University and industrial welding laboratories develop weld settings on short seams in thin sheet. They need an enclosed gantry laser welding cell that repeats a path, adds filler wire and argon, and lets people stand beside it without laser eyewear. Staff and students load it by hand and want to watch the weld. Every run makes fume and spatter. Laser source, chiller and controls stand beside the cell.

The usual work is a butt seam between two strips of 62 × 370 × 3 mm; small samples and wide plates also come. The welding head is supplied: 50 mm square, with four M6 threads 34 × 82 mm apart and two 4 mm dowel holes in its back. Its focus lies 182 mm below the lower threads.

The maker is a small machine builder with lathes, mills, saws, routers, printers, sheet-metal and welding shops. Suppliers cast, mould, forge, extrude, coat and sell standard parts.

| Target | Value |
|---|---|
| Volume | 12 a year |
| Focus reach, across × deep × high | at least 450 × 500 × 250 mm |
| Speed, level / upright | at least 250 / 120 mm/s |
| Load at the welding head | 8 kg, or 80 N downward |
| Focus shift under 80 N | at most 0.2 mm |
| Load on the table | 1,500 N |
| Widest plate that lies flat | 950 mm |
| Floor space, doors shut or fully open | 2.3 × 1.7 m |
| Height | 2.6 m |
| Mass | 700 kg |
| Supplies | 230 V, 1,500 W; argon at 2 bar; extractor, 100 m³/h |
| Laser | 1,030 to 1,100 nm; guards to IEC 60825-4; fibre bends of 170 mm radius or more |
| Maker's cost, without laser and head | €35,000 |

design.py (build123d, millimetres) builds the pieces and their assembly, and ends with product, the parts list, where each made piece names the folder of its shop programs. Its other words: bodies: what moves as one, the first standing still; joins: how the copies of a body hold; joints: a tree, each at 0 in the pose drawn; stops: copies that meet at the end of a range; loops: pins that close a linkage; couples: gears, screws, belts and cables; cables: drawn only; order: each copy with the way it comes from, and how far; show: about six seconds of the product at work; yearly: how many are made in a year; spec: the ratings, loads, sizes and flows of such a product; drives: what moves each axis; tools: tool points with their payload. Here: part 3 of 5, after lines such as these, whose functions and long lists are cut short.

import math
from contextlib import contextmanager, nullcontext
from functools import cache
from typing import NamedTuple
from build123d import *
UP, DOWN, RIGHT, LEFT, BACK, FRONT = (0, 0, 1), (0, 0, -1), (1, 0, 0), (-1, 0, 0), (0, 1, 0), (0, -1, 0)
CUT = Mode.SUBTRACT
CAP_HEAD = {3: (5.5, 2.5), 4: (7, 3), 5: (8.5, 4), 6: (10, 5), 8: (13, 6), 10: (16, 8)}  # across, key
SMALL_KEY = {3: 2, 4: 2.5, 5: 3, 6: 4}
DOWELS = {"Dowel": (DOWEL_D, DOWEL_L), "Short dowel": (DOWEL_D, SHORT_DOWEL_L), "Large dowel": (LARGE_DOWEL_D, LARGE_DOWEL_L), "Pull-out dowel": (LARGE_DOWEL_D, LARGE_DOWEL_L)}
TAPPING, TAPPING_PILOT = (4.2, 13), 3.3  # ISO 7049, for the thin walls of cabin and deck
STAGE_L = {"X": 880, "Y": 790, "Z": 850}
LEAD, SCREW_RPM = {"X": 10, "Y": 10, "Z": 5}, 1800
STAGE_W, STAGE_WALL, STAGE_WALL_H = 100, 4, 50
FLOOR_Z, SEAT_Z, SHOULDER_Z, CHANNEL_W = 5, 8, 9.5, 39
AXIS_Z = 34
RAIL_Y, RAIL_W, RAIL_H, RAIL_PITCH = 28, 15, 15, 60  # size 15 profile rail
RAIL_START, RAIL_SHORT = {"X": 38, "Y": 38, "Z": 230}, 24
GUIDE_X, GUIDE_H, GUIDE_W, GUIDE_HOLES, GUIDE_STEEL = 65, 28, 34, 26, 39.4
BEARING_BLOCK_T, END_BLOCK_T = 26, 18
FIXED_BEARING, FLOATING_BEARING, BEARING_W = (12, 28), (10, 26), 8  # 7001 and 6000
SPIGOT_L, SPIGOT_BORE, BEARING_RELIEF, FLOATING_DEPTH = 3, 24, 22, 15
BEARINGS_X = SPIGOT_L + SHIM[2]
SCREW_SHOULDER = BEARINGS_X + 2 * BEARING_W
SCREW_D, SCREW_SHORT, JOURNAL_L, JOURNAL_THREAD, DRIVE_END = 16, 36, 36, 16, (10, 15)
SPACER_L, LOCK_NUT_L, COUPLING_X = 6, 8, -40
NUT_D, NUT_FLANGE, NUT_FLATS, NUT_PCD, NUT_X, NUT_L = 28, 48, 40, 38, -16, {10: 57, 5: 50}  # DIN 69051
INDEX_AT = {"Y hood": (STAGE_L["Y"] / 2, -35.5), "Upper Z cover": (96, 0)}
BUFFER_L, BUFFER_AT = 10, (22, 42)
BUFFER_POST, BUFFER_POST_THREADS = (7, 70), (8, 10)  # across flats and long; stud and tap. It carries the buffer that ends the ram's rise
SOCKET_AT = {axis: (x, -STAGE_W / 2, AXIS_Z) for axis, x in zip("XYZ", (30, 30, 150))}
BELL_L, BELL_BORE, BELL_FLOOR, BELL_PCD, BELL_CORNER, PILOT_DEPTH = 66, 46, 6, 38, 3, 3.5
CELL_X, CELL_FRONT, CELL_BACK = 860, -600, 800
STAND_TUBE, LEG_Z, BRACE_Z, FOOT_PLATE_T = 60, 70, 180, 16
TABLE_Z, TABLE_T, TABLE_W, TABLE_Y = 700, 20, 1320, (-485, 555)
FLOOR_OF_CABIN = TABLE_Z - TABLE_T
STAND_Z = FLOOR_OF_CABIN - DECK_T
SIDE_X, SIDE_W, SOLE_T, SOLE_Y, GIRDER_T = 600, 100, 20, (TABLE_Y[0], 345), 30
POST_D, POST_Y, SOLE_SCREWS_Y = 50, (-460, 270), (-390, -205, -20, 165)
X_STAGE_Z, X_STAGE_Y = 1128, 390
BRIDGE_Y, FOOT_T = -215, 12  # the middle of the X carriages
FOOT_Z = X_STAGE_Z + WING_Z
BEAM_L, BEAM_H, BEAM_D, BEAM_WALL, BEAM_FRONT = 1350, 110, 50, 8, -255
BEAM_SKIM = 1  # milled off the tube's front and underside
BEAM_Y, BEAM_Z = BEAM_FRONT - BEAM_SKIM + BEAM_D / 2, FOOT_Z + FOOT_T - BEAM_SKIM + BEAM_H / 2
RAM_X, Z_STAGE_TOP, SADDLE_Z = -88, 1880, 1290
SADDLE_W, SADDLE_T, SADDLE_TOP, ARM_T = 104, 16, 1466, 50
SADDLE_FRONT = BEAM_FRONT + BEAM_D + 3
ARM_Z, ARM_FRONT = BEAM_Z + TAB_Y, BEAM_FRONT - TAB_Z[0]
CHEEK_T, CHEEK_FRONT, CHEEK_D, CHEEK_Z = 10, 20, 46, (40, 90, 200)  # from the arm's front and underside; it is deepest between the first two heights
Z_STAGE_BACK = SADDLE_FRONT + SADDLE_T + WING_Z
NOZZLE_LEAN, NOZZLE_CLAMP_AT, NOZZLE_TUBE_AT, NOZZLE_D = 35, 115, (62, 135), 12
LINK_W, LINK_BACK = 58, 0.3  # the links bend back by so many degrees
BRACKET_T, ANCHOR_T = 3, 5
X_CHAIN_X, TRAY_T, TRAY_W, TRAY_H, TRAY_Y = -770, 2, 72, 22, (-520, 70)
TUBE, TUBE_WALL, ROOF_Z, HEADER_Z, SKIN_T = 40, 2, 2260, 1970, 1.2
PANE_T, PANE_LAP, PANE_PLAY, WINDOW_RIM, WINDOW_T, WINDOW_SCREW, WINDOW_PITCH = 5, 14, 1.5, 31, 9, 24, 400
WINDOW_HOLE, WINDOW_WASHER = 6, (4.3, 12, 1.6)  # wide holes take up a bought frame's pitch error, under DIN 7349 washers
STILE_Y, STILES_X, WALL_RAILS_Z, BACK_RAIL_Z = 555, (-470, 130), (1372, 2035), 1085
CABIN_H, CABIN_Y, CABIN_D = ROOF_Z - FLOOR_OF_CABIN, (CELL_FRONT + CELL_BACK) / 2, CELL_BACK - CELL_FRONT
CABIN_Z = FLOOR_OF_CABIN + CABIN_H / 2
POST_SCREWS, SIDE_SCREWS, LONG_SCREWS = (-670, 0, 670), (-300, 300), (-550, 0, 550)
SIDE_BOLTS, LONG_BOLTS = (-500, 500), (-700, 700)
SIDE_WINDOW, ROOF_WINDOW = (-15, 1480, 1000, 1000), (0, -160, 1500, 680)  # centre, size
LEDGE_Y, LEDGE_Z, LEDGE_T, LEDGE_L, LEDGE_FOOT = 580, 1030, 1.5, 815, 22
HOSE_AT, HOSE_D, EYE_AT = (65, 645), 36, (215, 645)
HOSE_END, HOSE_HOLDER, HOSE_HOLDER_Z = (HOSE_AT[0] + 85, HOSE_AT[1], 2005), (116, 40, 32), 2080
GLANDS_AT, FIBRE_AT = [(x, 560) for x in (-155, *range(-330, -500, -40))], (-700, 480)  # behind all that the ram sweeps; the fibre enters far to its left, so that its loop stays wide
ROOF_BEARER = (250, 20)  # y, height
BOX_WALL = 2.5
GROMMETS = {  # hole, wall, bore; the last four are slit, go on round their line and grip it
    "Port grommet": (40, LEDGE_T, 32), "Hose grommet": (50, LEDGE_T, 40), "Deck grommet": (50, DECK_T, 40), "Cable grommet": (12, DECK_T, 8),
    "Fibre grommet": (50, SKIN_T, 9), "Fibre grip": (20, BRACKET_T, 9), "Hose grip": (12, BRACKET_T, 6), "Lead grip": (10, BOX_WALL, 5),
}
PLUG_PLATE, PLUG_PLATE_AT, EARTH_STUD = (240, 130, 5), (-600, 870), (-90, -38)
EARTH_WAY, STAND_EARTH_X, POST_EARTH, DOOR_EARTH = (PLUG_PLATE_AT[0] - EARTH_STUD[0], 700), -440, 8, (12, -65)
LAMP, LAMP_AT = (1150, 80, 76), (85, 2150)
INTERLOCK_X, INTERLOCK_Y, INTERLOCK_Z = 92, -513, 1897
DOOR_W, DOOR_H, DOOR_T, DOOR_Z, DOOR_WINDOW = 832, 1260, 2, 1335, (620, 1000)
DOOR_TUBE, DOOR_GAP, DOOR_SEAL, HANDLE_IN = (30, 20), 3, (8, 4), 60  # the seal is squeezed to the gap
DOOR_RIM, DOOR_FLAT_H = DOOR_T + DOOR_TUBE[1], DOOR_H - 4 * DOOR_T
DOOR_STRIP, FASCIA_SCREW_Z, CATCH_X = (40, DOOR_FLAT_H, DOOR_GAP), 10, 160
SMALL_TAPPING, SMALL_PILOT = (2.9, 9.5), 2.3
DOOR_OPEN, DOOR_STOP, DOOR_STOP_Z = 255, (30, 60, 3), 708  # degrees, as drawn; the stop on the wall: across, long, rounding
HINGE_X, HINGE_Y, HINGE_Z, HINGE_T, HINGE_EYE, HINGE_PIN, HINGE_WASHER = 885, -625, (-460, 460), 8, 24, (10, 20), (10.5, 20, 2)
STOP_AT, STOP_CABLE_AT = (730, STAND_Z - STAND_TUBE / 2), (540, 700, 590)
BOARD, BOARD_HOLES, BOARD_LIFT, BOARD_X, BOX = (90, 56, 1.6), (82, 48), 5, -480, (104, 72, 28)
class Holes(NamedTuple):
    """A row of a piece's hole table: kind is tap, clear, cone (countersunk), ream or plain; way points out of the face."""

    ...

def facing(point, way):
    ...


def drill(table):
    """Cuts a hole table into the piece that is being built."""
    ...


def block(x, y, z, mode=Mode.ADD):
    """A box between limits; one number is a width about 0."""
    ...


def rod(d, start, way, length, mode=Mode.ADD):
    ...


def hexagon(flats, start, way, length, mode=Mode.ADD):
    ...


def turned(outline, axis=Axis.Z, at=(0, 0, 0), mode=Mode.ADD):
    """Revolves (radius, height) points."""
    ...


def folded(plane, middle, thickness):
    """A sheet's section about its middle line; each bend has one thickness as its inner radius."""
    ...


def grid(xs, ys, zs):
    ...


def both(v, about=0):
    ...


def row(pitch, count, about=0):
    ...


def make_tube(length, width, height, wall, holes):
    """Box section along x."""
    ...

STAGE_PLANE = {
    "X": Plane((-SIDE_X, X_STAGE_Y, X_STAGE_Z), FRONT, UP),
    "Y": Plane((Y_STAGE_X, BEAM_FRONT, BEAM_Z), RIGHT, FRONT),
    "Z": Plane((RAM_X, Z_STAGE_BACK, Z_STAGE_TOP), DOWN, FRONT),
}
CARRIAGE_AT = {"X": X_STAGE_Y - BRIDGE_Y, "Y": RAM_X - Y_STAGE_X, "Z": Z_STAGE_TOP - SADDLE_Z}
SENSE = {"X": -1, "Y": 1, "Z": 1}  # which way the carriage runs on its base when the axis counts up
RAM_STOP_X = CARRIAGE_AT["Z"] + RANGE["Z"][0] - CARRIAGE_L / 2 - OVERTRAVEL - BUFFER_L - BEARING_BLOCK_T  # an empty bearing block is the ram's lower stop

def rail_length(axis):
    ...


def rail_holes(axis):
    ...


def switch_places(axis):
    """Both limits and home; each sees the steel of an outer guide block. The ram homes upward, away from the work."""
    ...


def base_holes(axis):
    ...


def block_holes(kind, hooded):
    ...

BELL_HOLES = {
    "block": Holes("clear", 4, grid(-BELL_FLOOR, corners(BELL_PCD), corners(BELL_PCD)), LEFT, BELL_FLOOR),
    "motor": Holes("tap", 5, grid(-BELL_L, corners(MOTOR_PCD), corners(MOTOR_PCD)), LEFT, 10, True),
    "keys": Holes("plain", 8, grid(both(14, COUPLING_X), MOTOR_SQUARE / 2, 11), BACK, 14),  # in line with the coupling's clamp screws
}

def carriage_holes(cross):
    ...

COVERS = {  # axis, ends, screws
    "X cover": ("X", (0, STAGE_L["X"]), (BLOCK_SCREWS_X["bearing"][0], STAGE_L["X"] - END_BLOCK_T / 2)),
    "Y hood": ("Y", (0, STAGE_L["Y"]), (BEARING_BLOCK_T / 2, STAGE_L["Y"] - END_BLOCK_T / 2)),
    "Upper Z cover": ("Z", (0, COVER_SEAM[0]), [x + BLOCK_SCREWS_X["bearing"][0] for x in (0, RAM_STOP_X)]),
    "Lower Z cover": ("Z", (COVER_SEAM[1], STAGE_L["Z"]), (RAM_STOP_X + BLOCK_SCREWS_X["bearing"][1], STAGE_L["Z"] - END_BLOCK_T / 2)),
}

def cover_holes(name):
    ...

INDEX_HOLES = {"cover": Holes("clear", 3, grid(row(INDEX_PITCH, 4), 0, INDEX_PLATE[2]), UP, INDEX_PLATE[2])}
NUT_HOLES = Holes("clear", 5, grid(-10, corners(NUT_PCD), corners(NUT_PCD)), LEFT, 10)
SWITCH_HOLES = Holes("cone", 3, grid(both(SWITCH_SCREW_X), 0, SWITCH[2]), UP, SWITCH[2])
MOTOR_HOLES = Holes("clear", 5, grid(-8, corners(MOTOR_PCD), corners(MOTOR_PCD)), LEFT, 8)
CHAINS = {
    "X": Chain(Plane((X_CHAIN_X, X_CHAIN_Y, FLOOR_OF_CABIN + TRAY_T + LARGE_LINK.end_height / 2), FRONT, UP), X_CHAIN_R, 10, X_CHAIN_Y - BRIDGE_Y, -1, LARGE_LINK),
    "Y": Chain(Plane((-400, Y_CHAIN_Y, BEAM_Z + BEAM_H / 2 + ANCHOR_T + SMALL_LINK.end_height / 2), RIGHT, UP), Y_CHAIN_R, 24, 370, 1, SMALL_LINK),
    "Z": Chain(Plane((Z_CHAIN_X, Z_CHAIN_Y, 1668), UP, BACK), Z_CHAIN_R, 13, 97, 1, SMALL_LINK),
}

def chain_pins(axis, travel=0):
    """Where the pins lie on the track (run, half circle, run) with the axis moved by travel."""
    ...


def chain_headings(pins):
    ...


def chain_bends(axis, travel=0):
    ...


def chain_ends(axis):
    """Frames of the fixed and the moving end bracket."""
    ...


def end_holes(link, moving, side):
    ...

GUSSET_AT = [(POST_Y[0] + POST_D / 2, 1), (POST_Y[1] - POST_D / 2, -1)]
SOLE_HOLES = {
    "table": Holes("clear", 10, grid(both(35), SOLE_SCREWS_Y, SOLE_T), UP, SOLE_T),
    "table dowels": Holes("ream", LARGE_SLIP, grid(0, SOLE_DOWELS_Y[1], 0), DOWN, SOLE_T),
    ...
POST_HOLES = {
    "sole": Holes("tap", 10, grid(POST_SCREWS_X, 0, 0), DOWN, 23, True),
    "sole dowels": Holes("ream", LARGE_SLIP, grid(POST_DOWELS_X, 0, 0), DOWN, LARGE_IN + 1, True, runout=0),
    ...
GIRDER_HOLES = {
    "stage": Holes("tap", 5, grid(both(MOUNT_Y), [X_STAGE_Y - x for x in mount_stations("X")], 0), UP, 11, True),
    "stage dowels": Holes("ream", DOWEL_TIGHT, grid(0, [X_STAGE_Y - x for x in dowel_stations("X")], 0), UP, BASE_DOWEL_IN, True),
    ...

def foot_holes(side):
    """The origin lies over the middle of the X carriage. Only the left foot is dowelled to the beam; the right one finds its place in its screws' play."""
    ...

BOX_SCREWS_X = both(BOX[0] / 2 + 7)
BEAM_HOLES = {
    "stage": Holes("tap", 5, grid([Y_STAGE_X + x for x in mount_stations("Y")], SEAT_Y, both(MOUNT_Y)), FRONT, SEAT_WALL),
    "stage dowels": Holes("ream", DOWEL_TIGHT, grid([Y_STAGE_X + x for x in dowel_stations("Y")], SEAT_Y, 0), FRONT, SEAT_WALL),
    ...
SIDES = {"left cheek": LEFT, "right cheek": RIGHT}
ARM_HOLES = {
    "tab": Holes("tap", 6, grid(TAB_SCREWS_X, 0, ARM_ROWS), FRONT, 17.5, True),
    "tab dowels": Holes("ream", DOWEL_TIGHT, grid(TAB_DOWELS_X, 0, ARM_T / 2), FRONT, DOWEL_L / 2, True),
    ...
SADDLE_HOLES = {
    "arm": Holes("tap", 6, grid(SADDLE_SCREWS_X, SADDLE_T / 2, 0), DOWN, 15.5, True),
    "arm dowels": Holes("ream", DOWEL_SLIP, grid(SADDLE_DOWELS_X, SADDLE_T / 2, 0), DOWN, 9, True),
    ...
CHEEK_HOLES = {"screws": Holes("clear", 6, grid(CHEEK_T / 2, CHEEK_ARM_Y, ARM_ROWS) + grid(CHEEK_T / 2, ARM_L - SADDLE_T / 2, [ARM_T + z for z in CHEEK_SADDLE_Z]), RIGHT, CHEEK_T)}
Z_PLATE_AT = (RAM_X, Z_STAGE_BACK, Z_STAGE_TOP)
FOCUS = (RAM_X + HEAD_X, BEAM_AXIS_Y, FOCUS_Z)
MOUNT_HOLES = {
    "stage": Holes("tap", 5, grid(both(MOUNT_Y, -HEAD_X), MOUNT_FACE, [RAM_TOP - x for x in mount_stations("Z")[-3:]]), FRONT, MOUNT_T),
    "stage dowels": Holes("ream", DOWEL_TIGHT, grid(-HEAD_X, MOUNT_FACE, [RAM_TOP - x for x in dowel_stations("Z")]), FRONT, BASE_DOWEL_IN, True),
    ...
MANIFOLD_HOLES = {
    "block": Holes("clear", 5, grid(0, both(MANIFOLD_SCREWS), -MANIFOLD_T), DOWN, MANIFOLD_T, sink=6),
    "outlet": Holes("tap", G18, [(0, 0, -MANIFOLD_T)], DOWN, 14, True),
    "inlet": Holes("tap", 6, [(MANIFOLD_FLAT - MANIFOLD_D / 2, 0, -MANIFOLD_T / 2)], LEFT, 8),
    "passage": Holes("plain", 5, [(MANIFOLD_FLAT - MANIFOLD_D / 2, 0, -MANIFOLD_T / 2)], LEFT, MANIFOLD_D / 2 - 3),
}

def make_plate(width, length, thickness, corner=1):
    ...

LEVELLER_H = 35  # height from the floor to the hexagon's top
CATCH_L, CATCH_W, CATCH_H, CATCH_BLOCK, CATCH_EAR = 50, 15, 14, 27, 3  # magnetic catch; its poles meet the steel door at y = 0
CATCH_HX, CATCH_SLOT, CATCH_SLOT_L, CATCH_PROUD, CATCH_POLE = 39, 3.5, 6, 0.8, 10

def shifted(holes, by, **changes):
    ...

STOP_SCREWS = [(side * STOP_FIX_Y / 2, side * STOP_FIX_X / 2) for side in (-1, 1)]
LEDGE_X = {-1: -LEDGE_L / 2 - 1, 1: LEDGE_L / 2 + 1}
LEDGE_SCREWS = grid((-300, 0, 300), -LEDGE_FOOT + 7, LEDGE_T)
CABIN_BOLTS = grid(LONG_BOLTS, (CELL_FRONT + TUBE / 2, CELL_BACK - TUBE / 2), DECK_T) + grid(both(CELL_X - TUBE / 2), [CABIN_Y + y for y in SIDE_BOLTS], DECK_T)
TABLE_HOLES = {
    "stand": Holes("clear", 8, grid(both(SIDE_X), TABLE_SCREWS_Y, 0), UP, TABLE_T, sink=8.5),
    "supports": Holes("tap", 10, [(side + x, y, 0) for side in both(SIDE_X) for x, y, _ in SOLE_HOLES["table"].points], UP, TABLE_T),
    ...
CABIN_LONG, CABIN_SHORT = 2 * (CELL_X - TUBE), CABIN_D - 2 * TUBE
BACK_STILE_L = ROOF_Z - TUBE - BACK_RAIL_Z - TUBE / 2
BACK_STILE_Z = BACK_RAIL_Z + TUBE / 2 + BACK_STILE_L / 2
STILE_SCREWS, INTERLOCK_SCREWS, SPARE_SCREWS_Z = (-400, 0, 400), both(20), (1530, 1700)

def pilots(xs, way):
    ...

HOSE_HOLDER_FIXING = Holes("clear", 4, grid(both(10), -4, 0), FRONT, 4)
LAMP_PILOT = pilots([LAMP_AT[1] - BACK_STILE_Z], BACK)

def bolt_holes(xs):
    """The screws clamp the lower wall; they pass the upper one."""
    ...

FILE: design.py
CATCH_SLOTS = Holes("plain", CATCH_SLOT, grid(both(CATCH_HX / 2), (CATCH_W + CATCH_PROUD) / 2, CATCH_EAR), UP, CATCH_EAR)
CATCH_PILOTS = [(at + x, y - DOOR_GAP - TUBE / 2) for at in both(CATCH_X) for x, y, _ in CATCH_SLOTS.points]


def catch_pilots(way):
    return Holes("plain", SMALL_PILOT, [(x, y, way[2] * TUBE / 2) for x, y in CATCH_PILOTS], way, TUBE_WALL)


CABIN_TUBES = {  # length, holes
    "Front post": (CABIN_H, {"wall": pilots(POST_SCREWS, FRONT), "earth": shifted(pilots([0], DOWN), (0, -POST_EARTH, 0))}),
    "Rear post": (CABIN_H, {"wall": pilots(POST_SCREWS, FRONT), "other wall": pilots(POST_SCREWS, UP)}),
    "Sill": (CABIN_LONG, {**bolt_holes(LONG_BOLTS), "catches": catch_pilots(UP)}),
    "Header": (CABIN_LONG, {"interlocks": pilots([x + dx for x in both(INTERLOCK_X) for dx in INTERLOCK_SCREWS], DOWN), "catches": catch_pilots(DOWN),
                            "fascia": shifted(pilots(LONG_SCREWS, FRONT), (0, 0, FASCIA_SCREW_Z))}),
    "Long roof rail": (CABIN_LONG, {"wall": pilots(LONG_SCREWS, FRONT), "roof": pilots(LONG_BOLTS, UP)}),
    "Back floor rail": (CABIN_LONG, {"wall": pilots(LONG_SCREWS, FRONT), **bolt_holes(LONG_BOLTS)}),
    "Back rail": (CABIN_LONG, {"ledges": pilots([middle + x for middle in LEDGE_X.values() for x, _, _ in LEDGE_SCREWS], BACK)}),
    "Side floor rail": (CABIN_SHORT, {"wall": pilots(SIDE_SCREWS, FRONT), **bolt_holes(SIDE_BOLTS),
                                      "door stop": shifted(pilots([0], FRONT), (0, 0, DOOR_STOP_Z - FLOOR_OF_CABIN - TUBE / 2))}),
    "Side roof rail": (CABIN_SHORT, {"wall": pilots(SIDE_SCREWS, FRONT), "roof": pilots(SIDE_BOLTS, UP)}),
    "Side stile": (CABIN_H - 2 * TUBE, {}),
    "Wall rail": (STILE_Y - CELL_FRONT - 1.5 * TUBE, {}),
    "Back stile": (BACK_STILE_L, {"lamp": LAMP_PILOT}),
    "Seam stile": (BACK_STILE_L, {"walls": Holes("plain", TAPPING_PILOT, grid(STILE_SCREWS, -TUBE / 2, both(10)), FRONT, TUBE_WALL), "lamp": LAMP_PILOT,
                                  "spare": pilots([z - BACK_STILE_Z for z in SPARE_SCREWS_Z], BACK),
                                  "holder": Holes("plain", TAPPING_PILOT, [(HOSE_HOLDER_Z - BACK_STILE_Z, TUBE / 2, x) for x, _, _ in HOSE_HOLDER_FIXING.points], BACK, TUBE_WALL)}),
    "Corner rail": (STILES_X[0] + CELL_X - 1.5 * TUBE, {}),
}


def make_cabin_tube(name):
    length, holes = CABIN_TUBES[name]
    return make_tube(length, TUBE, TUBE, TUBE_WALL, holes)


def make_roof_bearer():
    """Carries the roof behind its window."""
    return make_tube(CABIN_LONG, TUBE, ROOF_BEARER[1], TUBE_WALL, {})


def skin_holes(size, points):
    return Holes("clear", size, [(u, v, SKIN_T) for u, v in points], UP, SKIN_T)


def window_fixings(u, v, width, height):
    """A ring of screws round an opening."""
    us, vs = (row((size + 2 * WINDOW_SCREW) / count, count + 1, middle) for size, middle in ((width, u), (height, v)) for count in [math.ceil(size / WINDOW_PITCH)])
    return [(a, b) for a in us for b in vs if a in (us[0], us[-1]) or b in (vs[0], vs[-1])]


def window_holes(opening):
    return Holes("plain", WINDOW_HOLE, [(u, v, 0) for u, v in window_fixings(*opening)], DOWN, SKIN_T)


POSTS_Z, RAILS_Z = [CABIN_Z + z for z in POST_SCREWS], (FLOOR_OF_CABIN + TUBE / 2, ROOF_Z - TUBE / 2)
SIDE_FIXINGS = [(y, z) for y in (CELL_FRONT + TUBE / 2, CELL_BACK - TUBE / 2) for z in POSTS_Z] + [(CABIN_Y + y, z) for y in SIDE_SCREWS for z in RAILS_Z]
PLUG_PLATE_SCREWS = [(x, y) for x in both(PLUG_PLATE[0] / 2 - 9) for y in both(PLUG_PLATE[1] / 2 - 9)]


def back_holes(side):
    """side -1: the left panel. Seen from behind, u is -x."""
    points = [(side * (CELL_X - TUBE / 2), z) for z in POSTS_Z] + [(x, z) for x in LONG_SCREWS if side * (x - STILES_X[1]) > 0 for z in RAILS_Z]
    points += [(STILES_X[1] + 10 * side, BACK_STILE_Z + z) for z in STILE_SCREWS]
    table = {"frame": skin_holes(4, [(-x, z) for x, z in points])}
    if side < 0:
        table["plate"] = skin_holes(4, [(x - PLUG_PLATE_AT[0], PLUG_PLATE_AT[1] + z) for x, z in PLUG_PLATE_SCREWS])
    return table


class Panel(NamedTuple):
    """A flat skin: its inner face as a plane, its limits on that plane, holes and an opening (centre, size)."""

    plane: Plane
    u: tuple
    v: tuple
    holes: dict
    opening: tuple = ()


WALL_V = (FLOOR_OF_CABIN, ROOF_Z)
FRONT_PLANE, BACK_PLANE = Plane((0, CELL_FRONT, 0), RIGHT, FRONT), Plane((0, CELL_BACK, 0), LEFT, BACK)
PANELS = {
    "Left wall": Panel(Plane((-CELL_X, 0, 0), FRONT, LEFT), (-CELL_BACK, -CELL_FRONT), WALL_V,
                       {"frame": skin_holes(4, [(-y, z) for y, z in SIDE_FIXINGS]), "door stop": skin_holes(4, [(-CABIN_Y, DOOR_STOP_Z)])}),
    "Right wall": Panel(Plane((CELL_X, 0, 0), BACK, RIGHT), (CELL_FRONT, CELL_BACK), WALL_V,
                        {"frame": skin_holes(4, SIDE_FIXINGS), "door stop": skin_holes(4, [(CABIN_Y, DOOR_STOP_Z)]), "window": window_holes(SIDE_WINDOW)}, SIDE_WINDOW),
    "Left back wall": Panel(BACK_PLANE, (0.25 - STILES_X[1], CELL_X), WALL_V, back_holes(-1), (-PLUG_PLATE_AT[0], PLUG_PLATE_AT[1], PLUG_PLATE[0] - 36, PLUG_PLATE[1] - 24)),
    "Right back wall": Panel(BACK_PLANE, (-CELL_X, -0.25 - STILES_X[1]), WALL_V, back_holes(1)),
    "Roof": Panel(Plane((0, 0, ROOF_Z), RIGHT, UP), both(CELL_X), (CELL_FRONT, CELL_BACK),
                  {"frame": skin_holes(4, [p[:2] for p in CABIN_BOLTS]), "glands": Holes("plain", 16.2, [(x, y, SKIN_T) for x, y in GLANDS_AT], UP, SKIN_T),
                   "fibre": Holes("plain", GROMMETS["Fibre grommet"][0], [(*FIBRE_AT, SKIN_T)], UP, SKIN_T), "eye": skin_holes(6, [EYE_AT]),
                   "window": window_holes(ROOF_WINDOW)}, ROOF_WINDOW),
    "Fascia": Panel(FRONT_PLANE, both(CELL_X), (HEADER_Z, ROOF_Z), {"frame": skin_holes(4, [(x, z) for x in LONG_SCREWS for z in (HEADER_Z + FASCIA_SCREW_Z, RAILS_Z[1])])}),
    "Skirt": Panel(FRONT_PLANE, both(CELL_X), (BRACE_Z - STAND_TUBE / 2, STAND_Z),
                   {"frame": skin_holes(4, [(x, z) for x in LONG_SCREWS for z in (BRACE_Z, STOP_AT[1])]),
                    "stop": skin_holes(4, [(STOP_AT[0] + x, STOP_AT[1] + z) for x, z in STOP_SCREWS]),
                    "cable": Holes("plain", GROMMETS["Cable grommet"][0], [(STOP_CABLE_AT[0], STOP_CABLE_AT[2], SKIN_T)], UP, SKIN_T)}),
}


WINDOWS = {"Right wall": "Side window", "Roof": "Roof window"}
WINDOW_SIZES = {"Side window": SIDE_WINDOW[2:], "Roof window": ROOF_WINDOW[2:], "Door window": DOOR_WINDOW}


def make_panel(name):
    panel = PANELS[name]
    with BuildPart() as skin:
        with BuildSketch():
            with Locations((sum(panel.u) / 2, sum(panel.v) / 2)):
                RectangleRounded(panel.u[1] - panel.u[0], panel.v[1] - panel.v[0], 2)
            if panel.opening:
                with Locations(panel.opening[:2]):
                    RectangleRounded(*panel.opening[2:], 10, mode=CUT)
        extrude(amount=SKIN_T)
        drill(panel.holes)
    return skin.part


def make_pane(width, height):
    return make_plate(width + 2 * PANE_LAP, height + 2 * PANE_LAP, PANE_T, 10)


def make_window_frame(width, height):
    """Clamps its pane to the outside of the skin, by screws from the inside; its gaskets aren't drawn"""
    with BuildPart() as frame:
        with BuildSketch():
            RectangleRounded(width + 2 * WINDOW_RIM, height + 2 * WINDOW_RIM, 3)
            RectangleRounded(width, height, 10, mode=CUT)
            with Locations(*window_fixings(0, 0, width, height)):
                Circle(2, mode=CUT)
        extrude(amount=WINDOW_T)
        block(width + 2 * (PANE_LAP + PANE_PLAY), height + 2 * (PANE_LAP + PANE_PLAY), (0, PANE_T), CUT)
    return frame.part


POWER_SOCKETS, SIGNAL_SOCKETS = [(x, 25) for x in row(48, 4)], [(x, -12) for x in row(32, 6)] + [(x, -38) for x in row(32, 5)]
PLUG_PLATE_HOLES = {
    "wall": Holes("tap", 4, [(x, y, 0) for x, y in PLUG_PLATE_SCREWS], UP, PLUG_PLATE[2]),
    "earth": Holes("clear", 5, [(*EARTH_STUD, -PLUG_PLATE[2])], DOWN, PLUG_PLATE[2]),
    "power": Holes("tap", 20, [(x, y, 0) for x, y in POWER_SOCKETS], UP, PLUG_PLATE[2]),
    "signals": Holes("tap", 12, [(x, y, 0) for x, y in SIGNAL_SOCKETS], UP, PLUG_PLATE[2]),
}


def make_plug_plate():
    with BuildPart() as plate:
        with BuildSketch():
            RectangleRounded(*PLUG_PLATE[:2], 4)
        extrude(amount=-PLUG_PLATE[2])
        drill(PLUG_PLATE_HOLES)
    return plate.part


LEDGE_H, LEDGE_D, LEDGE_LIP = LEDGE_Z - FLOOR_OF_CABIN, CELL_BACK - TUBE - LEDGE_Y, BACK_RAIL_Z - FLOOR_OF_CABIN
PORT_X, PORT_Y, CHAIN_PORT_Z = 105, 640, FLOOR_OF_CABIN + 42  # a port on each side of an X motor


def ledge_holes(side):
    def ports(grommet, *points):
        return Holes("plain", GROMMETS[grommet][0], [(x - LEDGE_X[side], y - LEDGE_Y, LEDGE_H) for x, y in points], UP, LEDGE_T)

    spare = [(HOSE_AT[0] + 130, HOSE_AT[1] - 25)] * (side > 0)
    table = {
        "deck": Holes("clear", 4, LEDGE_SCREWS, UP, LEDGE_T),
        "rail": Holes("clear", 4, [(x, LEDGE_D - LEDGE_T, LEDGE_LIP) for x, _, _ in LEDGE_SCREWS], FRONT, LEDGE_T),
        "cables": ports("Port grommet", *[(x, PORT_Y) for x in both(PORT_X, side * SIDE_X)], *spare),
    }
    if side > 0:
        return {**table, "hose": ports("Hose grommet", HOSE_AT)}
    return {**table, "chain": Holes("plain", table["cables"].size, [(X_CHAIN_X - LEDGE_X[side], 0, CHAIN_PORT_Z - FLOOR_OF_CABIN)], FRONT, LEDGE_T)}


def make_ledge(side):
    """Half of the service duct along the back wall."""
    t = LEDGE_T
    top, back = LEDGE_H - t / 2, LEDGE_D - t / 2
    with BuildPart() as ledge:
        extrude(folded(Plane.YZ, [(-LEDGE_FOOT, t / 2), (t / 2, t / 2), (t / 2, top), (back, top), (back, LEDGE_LIP + 12)], t), LEDGE_L / 2, both=True)
        drill(ledge_holes(side))
    return ledge.part


INTERLOCK_DROP, INTERLOCK_REACH = HEADER_Z - TUBE / 2 - INTERLOCK_Z, INTERLOCK_Y - CELL_FRONT - TUBE / 2
INTERLOCK_HOLES = {
    "header": Holes("clear", 4, grid(INTERLOCK_SCREWS, 0, -BRACKET_T), DOWN, BRACKET_T),
    "switch": Holes("clear", 4, grid(both(22), INTERLOCK_REACH, -INTERLOCK_DROP), FRONT, BRACKET_T),
}


def make_interlock_bracket():
    t = BRACKET_T
    with BuildPart() as bracket:
        extrude(folded(Plane.YZ, [(-14, -t / 2), (INTERLOCK_REACH + t / 2, -t / 2), (INTERLOCK_REACH + t / 2, -INTERLOCK_DROP - 12)], t), 36, both=True)
        drill(INTERLOCK_HOLES)
    return bracket.part


INTERLOCK_FIXING = Holes("clear", 4, grid(both(22), -26, 0), FRONT, 26, sink=13)

def make_interlock():
    with BuildPart() as switch:
        block(84, (-26, 0), 32)
        fillet(switch.edges().filter_by(Axis.X), 3)
        rod(14, (42, -13, 0), RIGHT, 12)
        drill({"bracket": INTERLOCK_FIXING})
    return switch.part


ACTUATOR_SCREWS = both(11)


def make_actuator():
    with BuildPart() as actuator:
        block(34, (0, 42), 24)
        block(44, (42, 57), 26)
        for x in ACTUATOR_SCREWS:
            rod(4, (x, 0, 0), BACK, 10, CUT)
    return actuator.part


DOOR_EDGE = DOOR_W + 2
DOOR_FACE, DOOR_MIDDLE = CELL_FRONT - DOOR_GAP - HINGE_Y, HINGE_X - DOOR_EDGE + DOOR_W / 2  # from the hinge's axis


def door_holes(side):
    """The origin is on the hinge's axis; side is that of the cabin's wall."""
    points = grid([side * (INTERLOCK_X + x - HINGE_X) for x in ACTUATOR_SCREWS], DOOR_FACE - DOOR_T, INTERLOCK_Z - DOOR_Z)
    rim = (side * (DOOR_EDGE - HINGE_X), DOOR_FACE - DOOR_EARTH[0], DOOR_EARTH[1])
    window = [(x, DOOR_FACE, z) for x, z in window_fixings(-side * DOOR_MIDDLE, 0, *DOOR_WINDOW)]
    return {"actuator": Holes("clear", 4, points, FRONT, DOOR_T), "earth": Holes("clear", 4, [rim], (side, 0, 0), DOOR_T), "window": Holes("plain", WINDOW_HOLE, window, BACK, DOOR_T)}


def make_door(side):
    """A pan round a welded tube frame. Shut, its seal lies on post, sill and header, and the strip covers the gap between the doors from sill to header."""
    t, middle = DOOR_T, -side * DOOR_MIDDLE
    y, rim = DOOR_FACE - t / 2, DOOR_FACE - DOOR_RIM
    with BuildPart() as door:
        (x0, x1), (z0, z1) = both((DOOR_W - t) / 2, middle), both((DOOR_H - t) / 2)
        extrude(folded(Plane.XY, [(x0, rim), (x0, y), (x1, y), (x1, rim)], t), DOOR_H / 2 - 3 * t, both=True)
        extrude(folded(Plane.YZ.offset(middle), [(rim, z0), (y, z0), (y, z1), (rim, z1)], t), DOOR_W / 2 - 3 * t, both=True)
        with BuildSketch(Plane.XZ):
            with Locations((middle, 0)):
                RectangleRounded(*DOOR_WINDOW, 10)
        extrude(amount=-DOOR_FACE, mode=CUT)
        drill(door_holes(side))
    return door.part


DOOR_TUBES = {  # length, holes; z is square to the door
    "Door stile": (DOOR_H - 5 * DOOR_T, {"earth": Holes("plain", TAPPING_PILOT, [(DOOR_EARTH[1], -DOOR_TUBE[0] / 2, 0)], FRONT, TUBE_WALL)}),
    "Door rail": (DOOR_W - 2 * (DOOR_T + DOOR_TUBE[0]), {}),
}


def make_door_tube(name):
    length, holes = DOOR_TUBES[name]
    return make_tube(length, *DOOR_TUBE, TUBE_WALL, holes)


def make_door_seal():
    """Three lengths of tape, from the door strip round the hinge side and back; x = 0 is the cabin's middle."""
    (width, thickness), start, end = DOOR_SEAL, DOOR_STRIP[0] / 2, DOOR_EDGE - 2 * DOOR_T
    with BuildPart() as seal:
        block((start, end), (0, thickness), DOOR_FLAT_H)
        block((start, end - width), (0, thickness), DOOR_FLAT_H - 2 * width, CUT)
    return seal.part


DOOR_STOP_FIXING = Holes("clear", 4, [(0, 0, DOOR_STOP[1])], UP, DOOR_STOP[1], sink=DOOR_STOP[1] - 4)
DOOR_STOP_REACH = (CELL_X + SKIN_T + DOOR_STOP[1] - HINGE_X, CABIN_Y - DOOR_STOP[0] / 2 + DOOR_STOP[2] - HINGE_Y)
DOOR_REST = round(270 - DOOR_OPEN - math.degrees(math.atan2(*DOOR_STOP_REACH)), 1)  # on from where it is drawn, until its lower rail meets the stop


def make_door_stop():
    with BuildPart() as stop:
        rod(DOOR_STOP[0], (0, 0, 0), UP, DOOR_STOP[1])
        fillet(stop.edges().sort_by(Axis.Z)[-1], DOOR_STOP[2])
        rod(10, (0, 0, DOOR_STOP[1]), DOWN, DOOR_STOP_FIXING.sink, CUT)
        drill({"screw": DOOR_STOP_FIXING})
    return stop.part


HINGE_ROOT = {  # the welded edge, from the pin
    "Hinge lug": [(CELL_X - HINGE_X + x, CELL_FRONT - HINGE_Y) for x in (-TUBE_WALL, -22)],
    "Hinge strap": [(DOOR_EDGE - HINGE_X, y) for y in (DOOR_FACE - 2 * DOOR_T, 2)],
}
HINGE_HOLES = {
    "Hinge lug": {"pin": Holes("ream", HINGE_PIN[0] - 0.03, [(0, 0, HINGE_T / 2)], UP, HINGE_T)},
    "Hinge strap": {"pin": Holes("ream", HINGE_PIN[0] + 0.2, [(0, 0, HINGE_T / 2)], UP, HINGE_T)},
}


def make_hinge_leaf(name):
    """The lug on the post or the strap on the door; they reach past the corner, so that the door folds back along the wall."""
    first, second = HINGE_ROOT[name]
    r = HINGE_EYE / 2

    def touch(point, side):
        return Vector(r, 0).rotate(Axis.Z, math.degrees(math.atan2(point[1], point[0]) + side * math.acos(r / math.hypot(*point))))

    with BuildPart() as leaf:
        with BuildSketch():
            Polygon(touch(first, -1), first, second, touch(second, 1), align=None)
            Circle(r)
        extrude(amount=HINGE_T / 2, both=True)
        drill(HINGE_HOLES[name])
    return leaf.part


def make_ring_washer(bore, outside, thickness):
    with BuildPart() as washer:
        rod(outside, (0, 0, 0), UP, thickness)
        Hole(bore / 2)
    return washer.part


LAMP_FIXING = Holes("clear", 5, [(x - LAMP_AT[0], -LAMP[2], 0) for x in STILES_X], FRONT, LAMP[2], sink=LAMP[2] - 6)


def make_lamp():
    with BuildPart() as lamp:
        with BuildSketch(Plane.YZ) as section:
            Rectangle(LAMP[2], LAMP[1], align=(Align.MAX, Align.CENTER))
            fillet(section.vertices().group_by(Axis.X)[0], 24)
        extrude(amount=LAMP[0] / 2, both=True)
        block(LAMP[0] - 20, (-LAMP[2] + 14, -14), LAMP[1] - 28, CUT)
        drill({"stiles": LAMP_FIXING})
    return lamp.part


def make_grommet(name):
    hole, wall, through = GROMMETS[name]
    r, bore = hole / 2, through / 2
    with BuildPart() as grommet:
        turned([(bore, 2), (r + 1.5, 2), (r + 2.5, 0), (r, 0), (r, -wall), (r + hole / 25, -wall), (r - 0.5, -wall - 2), (bore, -wall - 2)])
    return grommet.part


def make_gland(thread, flats, height, bore):
    neck, cap = thread / 2 - 0.4, 0.558 * flats
    with BuildPart() as gland:
        rod(thread, (0, 0, 0), DOWN, 8)
        hexagon(flats, (0, 0, 0), UP, 3.5)
        turned([(0, 3.5), (neck, 3.5), (neck, 5.5), (cap, 5.5), (cap, height - 6), (neck, height), (0, height)])
        Hole(bore / 2)
    return gland.part


def make_hose_holder():
    """A fork on the back wall, for the fume hose when it is off its wire."""
    width, depth, height = HOSE_HOLDER
    with BuildPart() as holder:
        block(width, (-depth, 0), height)
        fillet(holder.edges().filter_by(Axis.Y), 8)
        block(HOSE_D + 2, (-depth, -HOSE_HOLDER_FIXING.depth), height, CUT)
        drill({"stile": HOSE_HOLDER_FIXING})
    return holder.part


def make_eye_bolt():
    with BuildPart() as eye:
        rod(6, (0, 0, 0), UP, 13)
        rod(17, (0, 0, 0), DOWN, 5)
        with Locations(Location((0, 0, -16), (90, 0, 0))):
            Torus(11, 3)
    return eye.part


def make_nut(size, flats, height):
    with BuildPart() as nut:
        hexagon(flats, (0, 0, 0), UP, height)
        Hole(size / 2)
    return nut.part


# ======== Junction board for the switches of Y and Z, behind the beam

BOARD_FIXING = Holes("plain", 3.2, grid(both(BOARD_HOLES[0] / 2), both(BOARD_HOLES[1] / 2), BOARD[2]), UP, BOARD[2])
BOARD_PLUGS = {"Y": (-26, 18), "trunk": (0, 18), "Z": (26, 18)}
BOARD_LAMPS = (10, -14)  # pitch, y
LEAD_Z = BOARD_LIFT + 6
BOX_HOLES = {
    "beam": Holes("clear", 4, grid(BOX_SCREWS_X, 0, 4), UP, 4),
    "leads": Holes("plain", GROMMETS["Lead grip"][0], grid([x for x, _ in BOARD_PLUGS.values()], BOX[1] / 2, LEAD_Z), BACK, BOX_WALL),
}


def make_board():
    with BuildPart() as board:
        with BuildSketch():
            Rectangle(*BOARD[:2])
        extrude(amount=BOARD[2])
        drill({"screws": BOARD_FIXING})
    return board.part


def make_board_box():
    with BuildPart() as box:
        with BuildSketch():
            RectangleRounded(*BOX[:2], 5)
        extrude(amount=BOX[2])
        with BuildSketch():
            SlotCenterToCenter(2 * BOX_SCREWS_X[1], 14)
        extrude(amount=4)
        with BuildSketch():
            RectangleRounded(BOX[0] - 2 * BOX_WALL, BOX[1] - 2 * BOX_WALL, BOX_WALL)
        extrude(amount=BOX[2] - BOX_WALL, mode=CUT)
        for x, y in BOARD_PLUGS.values():  # each lead slips out by a slit, so the box comes off with the board wired
            block(both(3, x), (y, 3 * y), (0, LEAD_Z), CUT)
        with BuildSketch(Plane.XY.offset(BOX[2])):  # the lamps show here
            with Locations((0, BOARD_LAMPS[1])):
                SlotCenterToCenter(6 * BOARD_LAMPS[0], 5)
        extrude(amount=-BOX[2], mode=CUT)
        drill(BOX_HOLES)
    return box.part


# ======== Screws and pins

STANDARD = {"Cap screw": "ISO4762", "Button screw": "ISO7380", "Countersunk screw": "ISO10642", "Set screw": "ISO4026"}


def make_screw(kind, d, length):
    r = d / 2
    tip = [(0, -length), (r - 0.1 * d, -length), (r, 0.1 * d - length)]
    if kind == "Cap screw":
        head, key = CAP_HEAD[d]
        top, outline = d, [(r, 0), (head / 2, 0), (head / 2, 0.9 * d), (head / 2 - 0.1 * d, d)]
    elif kind == "Button screw":
        key, top = SMALL_KEY[d], 0.55 * d
        outline = [(r, 0), (0.95 * d, 0), (0.95 * d, 0.1 * d), (0.75 * d, 0.35 * d), (0.42 * d, top)]
    elif kind == "Countersunk screw":
        key, top, outline = SMALL_KEY[d], 0, [(r, -0.62 * d), (1.12 * d, 0)]
    else:
        key, top, outline = r, 0, [(r, 0)]
    with BuildPart() as screw:
        turned([*tip, *outline, (0, top)])
        hexagon(key, (0, 0, top), DOWN, 0.55 * d if kind == "Cap screw" else 0.4 * d, CUT)
    return screw.part


def make_tapping_screw(d, length):
    with BuildPart() as screw:
        turned([(0, -length), (0.1 * d, -length), (d / 2, 0.8 * d - length), (d / 2, 0), (0.95 * d, 0), (0.95 * d, 0.48 * d), (0.64 * d, 0.83 * d), (0, 0.83 * d)])
        for arms in ((d, 0.2 * d), (0.2 * d, d)):
            block(*arms, (0.45 * d, d), CUT)
    return screw.part


def make_dowel(d, length, tap=None):
    """tap: size and depth of a thread in its upper end."""
    r, c = d / 2, d / 10
    with BuildPart() as dowel:
        turned([(0, 0), (r - c, 0), (r, c), (r, length - c), (r - c, length), (0, length)])
        if tap:
            rod(tap[0], (0, 0, length), DOWN, tap[1], CUT)
    return dowel.part


# ======== Where each copy goes, what it moves with, and the order of assembly

PLACES, BODIES, JOINS, JOINTS, STOPS, COUPLES, LOOPS, DRIVES, STEPS = {}, {"frame": []}, [], [], [], [], [], [], [[]]


def place(piece, frames, body):
    names = []
    for frame in frames if isinstance(frames, list) else [frames]:
        PLACES.setdefault(piece, []).append(frame)
        names.append(f"{piece}-{len(PLACES[piece])}")
    BODIES.setdefault(body, []).extend(names)
    return names


def step(names, way=UP, travel=50):
    STEPS[-1].append({"put": list(names), "from": list(way), "travel": travel})
    return names


def fit(piece, frames, body, way=UP, travel=50):
    return step(place(piece, frames, body), way, travel)


def unit(pieces, frame, body, way=UP, travel=50):
    """The parts of one bought unit go in together."""
    return step([name for piece in pieces for name in place(piece, frame, body)], way, travel)


def way_out(*moves):
    """The last step comes in by several straight moves."""
    STEPS[-1][-1] = {"put": STEPS[-1][-1]["put"], "path": [list(move) for move in moves]}


def grommets(piece, frame, holes, body="frame"):
    fit(piece, [frame * facing(p, holes.way) for p in holes.points], body, heading(frame, holes.way), 10)


@contextmanager
def group(name, way, travel):
    """What is fitted inside is built aside, then put on as one."""
    STEPS.append([])
    yield
    steps = STEPS.pop()
    STEPS[-1].append({"group": name, "steps": steps})
    step([f"@{name}"], way, travel)


def spot(frame, *point):
    return (frame * Pos(*point)).position


def heading(frame, way):
    return tuple(round(v, 6) + 0 for v in spot(frame, *way) - frame.position)


def drive_in(piece, length, frame, holes, body):
    seats = [frame * facing(Vector(p) - Vector(holes.way) * holes.sink, holes.way) for p in holes.points]
    return fit(piece, seats, body, heading(frame, holes.way), length + holes.sink + 2)


def screw(kind, length, frame, holes, body, size=None):
    return drive_in(f"{kind} M{size or holes.size}x{length}", length, frame, holes, body)


def tapping_screw(frame, holes):
    return drive_in("Tapping screw", TAPPING[1], frame, holes, "frame")


def nuts(frame, holes, body):
    """At the far end of through holes."""
    back = -Vector(holes.way)
    fit(f"Nut M{holes.size}", [frame * facing(Vector(p) + back * holes.depth, back) for p in holes.points], body, heading(frame, back), 12)


def dowel(frame, holes, owner, body, piece="Dowel"):
    seats = [frame * facing(Vector(p) - Vector(holes.way) * holes.depth, holes.way) for p in holes.points]
    join(fit(piece, seats, body, heading(frame, holes.way), DOWELS[piece][1]), owner, "press")


def glaze(name, frame, fixings, body):
    """fixings: the frame and the holes of its screws, on the skin's inside."""
    unit((name, f"{name} frame"), frame, body, heading(frame, UP), 20)
    skin, holes = fixings
    drive_in("Window washer", WINDOW_WASHER[2], skin, holes, body)
    screw("Button screw", 10, skin, shifted(holes, Vector(holes.way) * WINDOW_WASHER[2]), body, 4)


def join(these, those, how):
    JOINS.extend([a, b, how] for a in these for b in those)


def build_stage(axis, frame, name, base_body, carriage_body):
    """Fills a base that is already in place; gives the carriage's frame."""
    length, hooded, rotor_body, watts = STAGE_L[axis], axis == "Y", f"{name} screw", 200 if axis == "Z" else 400
    up, far, near, side = (heading(frame, way) for way in (UP, RIGHT, LEFT, FRONT))
    prefix = "Cross " if hooded else "Stage "
    carriage = frame * Pos(CARRIAGE_AT[axis])

    def on_axis(x):
        return frame * Pos(x, 0, AXIS_Z)

    def ring_at(x):
        return on_axis(x) * Rot(0, 90, 0)

    def bearing(kind, x, way):
        inner, outer = place(f"{kind} inner ring", ring_at(x), rotor_body), place(f"{kind} outer ring", ring_at(x), base_body)
        step(inner + outer, way, 80)
        join(inner, spindle, "press")  # on the screw's ground k5 journal; the outer ring slides into its H7 seat

    for x, y in switch_places(axis):
        fit("Limit switch", frame * Pos(x, y, FLOOR_Z), base_body, up, 60)
        screw("Countersunk screw", 10, frame * Pos(x, y, FLOOR_Z), SWITCH_HOLES, base_body)
    fit("Signal socket", frame * facing(SOCKET_AT[axis], FRONT), base_body, side, 10)
    fit("Sensor plug", frame * facing(SOCKET_AT[axis], FRONT) * Pos(0, 0, 6), base_body, side, 15)
    for port in ("near port", "far port"):
        drive_in("Port plug", STAGE_WALL, frame, base_holes(axis)[port], base_body)
    rails = [frame * Pos(RAIL_START[axis] + rail_length(axis) / 2, y, SEAT_Z) for y in both(RAIL_Y)]
    fit(f"{axis} rail", rails, base_body, up, 60)
    for rail in rails:
        screw("Cap screw", 16, rail, rail_holes(axis), base_body)
    blocks = [frame, frame * Pos(RAM_STOP_X)] if axis == "Z" else [frame]
    for at in blocks:
        fit(prefix + "bearing block", at, base_body, up, 60)
        screw("Cap screw", 40, at, block_holes("bearing", hooded)["base"], base_body)
    fit("Buffer", blocks[-1] * facing((BEARING_BLOCK_T, *BUFFER_AT), RIGHT), base_body, far, 15)
    fit(f"{axis} guide block", [carriage * Pos(-GUIDE_X, y, SEAT_Z) for y in both(RAIL_Y)], carriage_body, far, length - CARRIAGE_AT[axis] + 100)
    with group(f"{name} ball screw", far, length + 40):
        spindle = place(f"{axis} ball screw", on_axis(SCREW_SHOULDER), rotor_body)
        nut = place(f"{axis} ball nut", on_axis(CARRIAGE_AT[axis] + NUT_X), carriage_body)
        step(spindle + nut, up)
        fit("Nut housing", on_axis(CARRIAGE_AT[axis]), carriage_body, far, length - CARRIAGE_AT[axis] + 20)
        screw("Cap screw", 20, on_axis(CARRIAGE_AT[axis] + NUT_X), NUT_HOLES, carriage_body)
    fit(f"{axis} guide block", [carriage * Pos(GUIDE_X, y, SEAT_Z) for y in both(RAIL_Y)], carriage_body, far, length - CARRIAGE_AT[axis])
    for x in (BEARINGS_X + BEARING_W, BEARINGS_X):
        bearing("Fixed bearing", x, near)
    fit("Bearing shim", ring_at(SPIGOT_L), base_body, near, 40)
    fit("Bearing spacer", ring_at(BEARINGS_X - SPACER_L), rotor_body, near, 40)
    fit("Lock nut", ring_at(BEARINGS_X - SPACER_L - LOCK_NUT_L), rotor_body, near, 40)
    floating = SCREW_SHOULDER + length - SCREW_SHORT
    bearing("Floating bearing", floating, far)
    join(fit("Circlip", ring_at(floating + BEARING_W), rotor_body, far, 15), spindle, "snap")
    end, post = frame * Pos(length - END_BLOCK_T), BUFFER_POST[1] * (axis == "Z")
    with group(f"{name} end block", far, 40 + post):
        fit(prefix + "end block", end, base_body)
        if post:
            fit("Buffer post", end * facing((0, *BUFFER_AT), LEFT), base_body, near, 15)
        fit("Buffer", end * facing((-post, *BUFFER_AT), LEFT), base_body, near, 15)
    screw("Cap screw", 40, end, block_holes("end", hooded)["base"], base_body)
    slide = fit(prefix + "carriage", carriage, carriage_body, up, 50)
    screw("Cap screw", 16, carriage, carriage_holes(hooded)["guides"], carriage_body)
    screw("Cap screw", 16 if hooded else 10, carriage, carriage_holes(hooded)["nut"], carriage_body)
    fit("Motor bell", on_axis(0), base_body, near, 50)
    screw("Cap screw", 14, on_axis(0), BELL_HOLES["block"], base_body)
    coupling = fit("Coupling", on_axis(COUPLING_X), rotor_body, near, 60)
    motor = {part: place(f"{watts} W {part}", on_axis(-BELL_L), rotor_body if part == "rotor" else base_body)[0]
             for part in ("case", "stator", "rotor", "encoder", *["brake"] * (axis == "Z"))}
    step(list(motor.values()), near, 40)
    screw("Cap screw", 16, on_axis(-BELL_L), MOTOR_HOLES, base_body)
    join(coupling, spindle + [motor["rotor"]], "clamp")
    JOINTS.append({"name": rotor_body, "type": "hinge", "on": base_body, "moves": rotor_body, "at": on_axis(SCREW_SHOULDER).position, "axis": far})
    COUPLES.append({"follows": rotor_body, "drive": axis, "ratio": -SENSE[axis] * 360 / LEAD[axis], "between": spindle + nut, "unit": True})
    # 1.27 N m on a 10 mm lead and 0.64 N m on a 5 mm lead both give 700 N; the peak is three times that
    DRIVES.append({"joint": axis, "by": [motor["stator"], motor["rotor"]], "rated": 700, "peak": 2100, "speed": SCREW_RPM / 60 * LEAD[axis], "brake": axis == "Z"})
    if not hooded:
        dowel(carriage, carriage_holes(hooded)["dowels"], slide, carriage_body)
    return carriage


def close_stage(axis, frame, body):
    up = heading(frame, UP)
    for name in [name for name in COVERS if COVERS[name][0] == axis]:
        table = cover_holes(name)
        index = table.pop("index", None)
        with group(name.lower(), up, 50) if index else nullcontext():
            fit(name, frame, body, up, 50)
            if index:
                plate = frame * Pos(*INDEX_AT[name], index.points[0][2])
                fit("Index plate", plate, body, up, 10)
                screw("Button screw", 6, plate, INDEX_HOLES["cover"], body)
                nuts(frame, index, body)
        for holes in table.values():
            screw("Button screw", 8, frame, holes, body)


def link_body(axis, k):
    return f"{axis} link {k + 1}"


def link_frames(axis):
    pins = chain_pins(axis)
    return [CHAINS[axis].plane.location * Location(pin, (0, -turn, 0)) for pin, turn in zip(pins, chain_headings(pins))]


def hang_chain(axis, fixed_body, moving_body, fixed_bolts, moving_bolts):
    """Each end has the side that its bolts come from, and the thickness of the plate under their nuts (None: it is tapped)."""
    ends, link, across = chain_ends(axis), CHAINS[axis].link, heading(CHAINS[axis].plane.location, FRONT)
    for moving, (end, body, (side, plate)) in enumerate(zip(ends, (fixed_body, moving_body), (fixed_bolts, moving_bolts))):
        fit(link.pieces[1 + moving], end, body, heading(end, (0, 0, side)), 30)
        screw("Cap screw", link.height + (15 if plate else 10), end, end_holes(link, moving, side), body)
        if plate:
            far = end_holes(link, moving, -side)
            fit("Nut M5", [end * facing(p, far.way) * Pos(0, 0, plate) for p in far.points], body, heading(end, far.way), 15)
    for k, (frame, bend) in enumerate(zip(link_frames(axis), chain_bends(axis))):
        body = link_body(axis, k)
        STEPS[-1].append({"put": place(link.pieces[0], frame, body), "in_place": "opened"})
        JOINTS.append({"name": body, "type": "hinge", "on": link_body(axis, k - 1) if k else fixed_body, "moves": body, "at": frame.position, "axis": across,
                       "range": [-bend - LINK_BACK * (k > 0), link.bend - bend], "limp": True})
    LOOPS.append({"between": [body, moving_body], "at": ends[1].position, "axis": across})


def lying(centre, outward):
    """A tube's frame, level, with its outer face toward outward."""
    return Plane(centre, Vector(UP).cross(Vector(outward)), UP).location


def upright(centre, outward):
    return Plane(centre, UP, Vector(UP).cross(-Vector(outward))).location


def build_stand():
    half = STAND_TUBE / 2
    x, front, back, top = CELL_X - half, CELL_FRONT + half, CELL_BACK - half, STAND_Z - half
    legs_at = grid(both(x), (front, back), LEG_Z)
    legs = {}
    for k, (leg_x, leg_y, _) in enumerate(legs_at):
        if k == 1 or k == 3:  # each side is a frame of two legs
            side = LEFT if leg_x < 0 else RIGHT
            sides = fit("Stand side rail", lying((leg_x, CABIN_Y, top), side), "frame", BACK) + fit("Stand side brace", lying((leg_x, CABIN_Y, BRACE_Z), side), "frame", BACK)
            join(sides, legs[k - 1], "weld")
        if k == 2:
            longs = {}
            for y, side, n in ((front, FRONT, 0), (back, BACK, 1)):
                longs[n] = fit("Stand long rail", lying((0, y, top), side), "frame", RIGHT) + fit("Stand long brace", lying((0, y, BRACE_Z), side), "frame", RIGHT)
                join(longs[n], legs[n], "weld")
        legs[k] = fit("Stand leg", upright((leg_x, leg_y, (LEG_Z + STAND_Z) / 2), FRONT), "frame", UP, 700)
        join(legs[k], (sides if k % 2 else []) + (longs[k - 2] if k > 1 else []), "weld")
    bearers = fit("Stand bearer", [lying((side, CABIN_Y, top), RIGHT) for side in both(SIDE_X)], "frame", UP, 80)
    bearers += fit("Stand side brace", lying((0, CABIN_Y, top), RIGHT), "frame", UP, 80)
    join(bearers, [longs[0][0], longs[1][0]], "weld")
    for k, (leg_x, leg_y, _) in enumerate(legs_at):
        join(fit("Foot plate", Pos(leg_x, leg_y, LEG_Z - FOOT_PLATE_T), "frame", DOWN, 20), legs[k], "weld")
    for k, (leg_x, leg_y, _) in enumerate(legs_at):
        with group(f"foot {k + 1}", DOWN, 60):
            unit(("Levelling foot stud", "Levelling foot base"), Pos(leg_x, leg_y, LEVELLER_H), "frame")
            fit("Nut M16", Pos(leg_x, leg_y, LEG_Z - FOOT_PLATE_T - 14.8), "frame", UP, 70)
    earth(LUG_FRAMES["stand"], "frame", 8)
    fit("Deck", Pos(0, 0, STAND_Z), "frame")
    table = fit("Table", Pos(0, 0, TABLE_Z), "frame")  # it is levelled on shims at its screws, which aren't drawn
    screw("Cap screw", 25, Pos(0, 0, TABLE_Z), TABLE_HOLES["stand"], "frame")
    for holes, piece in (("support dowels", "Large dowel"), ("fixture dowels", "Pull-out dowel")):
        dowel(Pos(0, 0, TABLE_Z), TABLE_HOLES[holes], table, "frame", piece)


X_FRAMES = {side: Pos((side + 1) * SIDE_X) * STAGE_PLANE["X"].location for side in (-1, 1)}
Y_FRAME, Z_FRAME = STAGE_PLANE["Y"].location, STAGE_PLANE["Z"].location
BOARD_FRAME = Plane((BOARD_X, BEAM_Y + BEAM_D / 2, BEAM_Z), LEFT, BACK).location
MANIFOLD_FRAME = Pos(RAM_X, Z_STAGE_BACK - AXIS_Z, Z_STAGE_TOP - STAGE_L["Z"])
NOZZLE_FRAMES = {side: Pos(FOCUS) * Rot(-side * NOZZLE_LEAN, 0, 0) for side in (-1, 1)}
NOZZLE_ENDS = {side: frame * Location((0, 0, NOZZLE_TUBE_AT[1]), (0, 0, 180)) for side, frame in NOZZLE_FRAMES.items()}
GAS_INLET = MANIFOLD_FRAME * facing(MANIFOLD_HOLES["inlet"].points[0], LEFT)
FITTING = ("Fitting body", "Fitting collar")


def build_sides():
    for side, name in ((-1, "left"), (1, "right")):
        sole, girder = Pos(side * SIDE_X, 0, TABLE_Z), Pos(side * SIDE_X, 0, X_STAGE_Z)
        posts = [sole * Location((0, y, SOLE_T), (0, 0, turn)) for y, turn in zip(POST_Y, (0, 180))]
        with group(f"{name} support", UP, 30):
            dowel(sole, SOLE_HOLES["post dowels"], fit("Sole", sole, "frame"), "frame", "Large dowel")
            for post in posts:
                dowel(post, POST_HOLES["girder dowels"], fit("Post", post, "frame"), "frame", "Large dowel")
            screw("Cap screw", 30, sole, SOLE_HOLES["posts"], "frame")
            dowel(girder, GIRDER_HOLES["stage dowels"], fit("Girder", girder, "frame"), "frame", "Short dowel")
            screw("Cap screw", 40, girder, GIRDER_HOLES["posts"], "frame")
            fit("Gusset", [girder * Location((0, y, -GIRDER_T), (0, 0, 90 - 90 * way)) for y, way in GUSSET_AT], "frame", DOWN)
            screw("Cap screw", 35, girder, GIRDER_HOLES["gussets"], "frame")
            for post in posts:
                screw("Cap screw", 55, post, POST_HOLES["gusset"], "frame")
        screw("Cap screw", 35, sole, SOLE_HOLES["table"], "frame")
        frame = X_FRAMES[side]
        fit("X base", frame, "frame")
        screw("Cap screw", 16, frame, base_holes("X")["mount"], "frame")
        build_stage("X", frame, f"{name} X", "frame", "bridge")
        close_stage("X", frame, "frame")
        foot = Pos(side * SIDE_X, BRIDGE_Y, FOOT_Z)
        owner = fit(f"{name.capitalize()} foot", foot, "bridge")
        screw("Cap screw", 16, foot, foot_holes(side)["wings"], "bridge")
        if side < 0:
            dowel(foot, foot_holes(side)["beam dowels"], owner, "bridge")


def build_bridge():
    beam = Pos(0, BEAM_Y, BEAM_Z)
    with group("bridge", UP, 30):
        tube = fit("Beam", beam, "bridge")
        dowel(beam, BEAM_HOLES["stage dowels"], tube, "bridge", "Short dowel")
        for way in (LEFT, RIGHT):
            join(fit("Beam plug", beam * Plane(Vector(way) * BEAM_L / 2, BACK, way).location, "bridge", way, 15), tube, "press")
        fit("Y base", Y_FRAME, "bridge", FRONT)
        screw("Cap screw", 16, Y_FRAME, base_holes("Y")["mount"], "bridge")
        carriage = build_stage("Y", Y_FRAME, "Y", "bridge", "saddle")
    screw("Cap screw", 20, beam, shifted(BEAM_HOLES["feet"], (0, 0, BEAM_H - BEAM_SKIM), way=UP, sink=BEAM_H - BEAM_WALL), "bridge")
    arm = Pos(RAM_X, ARM_FRONT, ARM_Z)
    with group("arm", BACK, 140):
        owner = fit("Arm", arm, "saddle")
        dowel(arm, ARM_HOLES["tab dowels"], owner, "saddle")
    screw("Cap screw", 30, carriage, carriage_holes(True)["arm"], "saddle")
    dowel(arm, ARM_HOLES["saddle dowels"], owner, "saddle")
    close_stage("Y", Y_FRAME, "bridge")
    fit("Board spacer", [BOARD_FRAME * Pos(x, y) for x, y, _ in BOARD_FIXING.points], "bridge", BACK, 10)
    fit("Junction board", BOARD_FRAME * Pos(0, 0, BOARD_LIFT), "bridge", BACK, 20)
    screw("Cap screw", 12, BOARD_FRAME * Pos(0, 0, BOARD_LIFT), BOARD_FIXING, "bridge", 3)
    fit("Board box", BOARD_FRAME, "bridge", BACK, 40)
    screw("Cap screw", 12, BOARD_FRAME, BOX_HOLES["beam"], "bridge")
    grommets("Lead grip", BOARD_FRAME, BOX_HOLES["leads"], "bridge")


def build_ram():
    saddle = Pos(RAM_X, SADDLE_FRONT, ARM_Z + ARM_T)
    arm, focus, holes = Pos(RAM_X, ARM_FRONT, ARM_Z), Pos(FOCUS), base_holes("Z")["mount"]
    with group("ram", UP, 350):
        mount = fit("Head mount", focus, "ram", BACK)
        dowel(focus, MOUNT_HOLES["stage dowels"], mount, "ram", "Short dowel")
        fit("Z base", Z_FRAME, "ram", FRONT)
        screw("Cap screw", 16, Z_FRAME, holes._replace(points=holes.points[-6:]), "ram")
        fit("Ram chain plate", Pos(Z_PLATE_AT), "ram", BACK)
        screw("Cap screw", 12, Z_FRAME, holes._replace(points=holes.points[:4]), "ram")
        build_stage("Z", Z_FRAME, "Z", "ram", "saddle")
        close_stage("Z", Z_FRAME, "ram")
        fit("Saddle", saddle, "saddle", FRONT)
        screw("Cap screw", 20, saddle, SADDLE_HOLES["wings"], "saddle")
    screw("Cap screw", 55, arm, ARM_HOLES["saddle"], "saddle")
    for way in SIDES.values():
        cheek, holes = arm * Pos(way[0] * (SADDLE_W + CHEEK_T) / 2), CHEEK_HOLES["screws"]
        fit("Saddle cheek", cheek, "saddle")
        way_out(Vector(way) * 120, Vector(DOWN) * 220)
        screw("Cap screw", 25, cheek, shifted(holes, ((way[0] - 1) * CHEEK_T / 2, 0, 0), way=way), "saddle")
        way_out(Vector(way) * 120, Vector(DOWN) * 220)
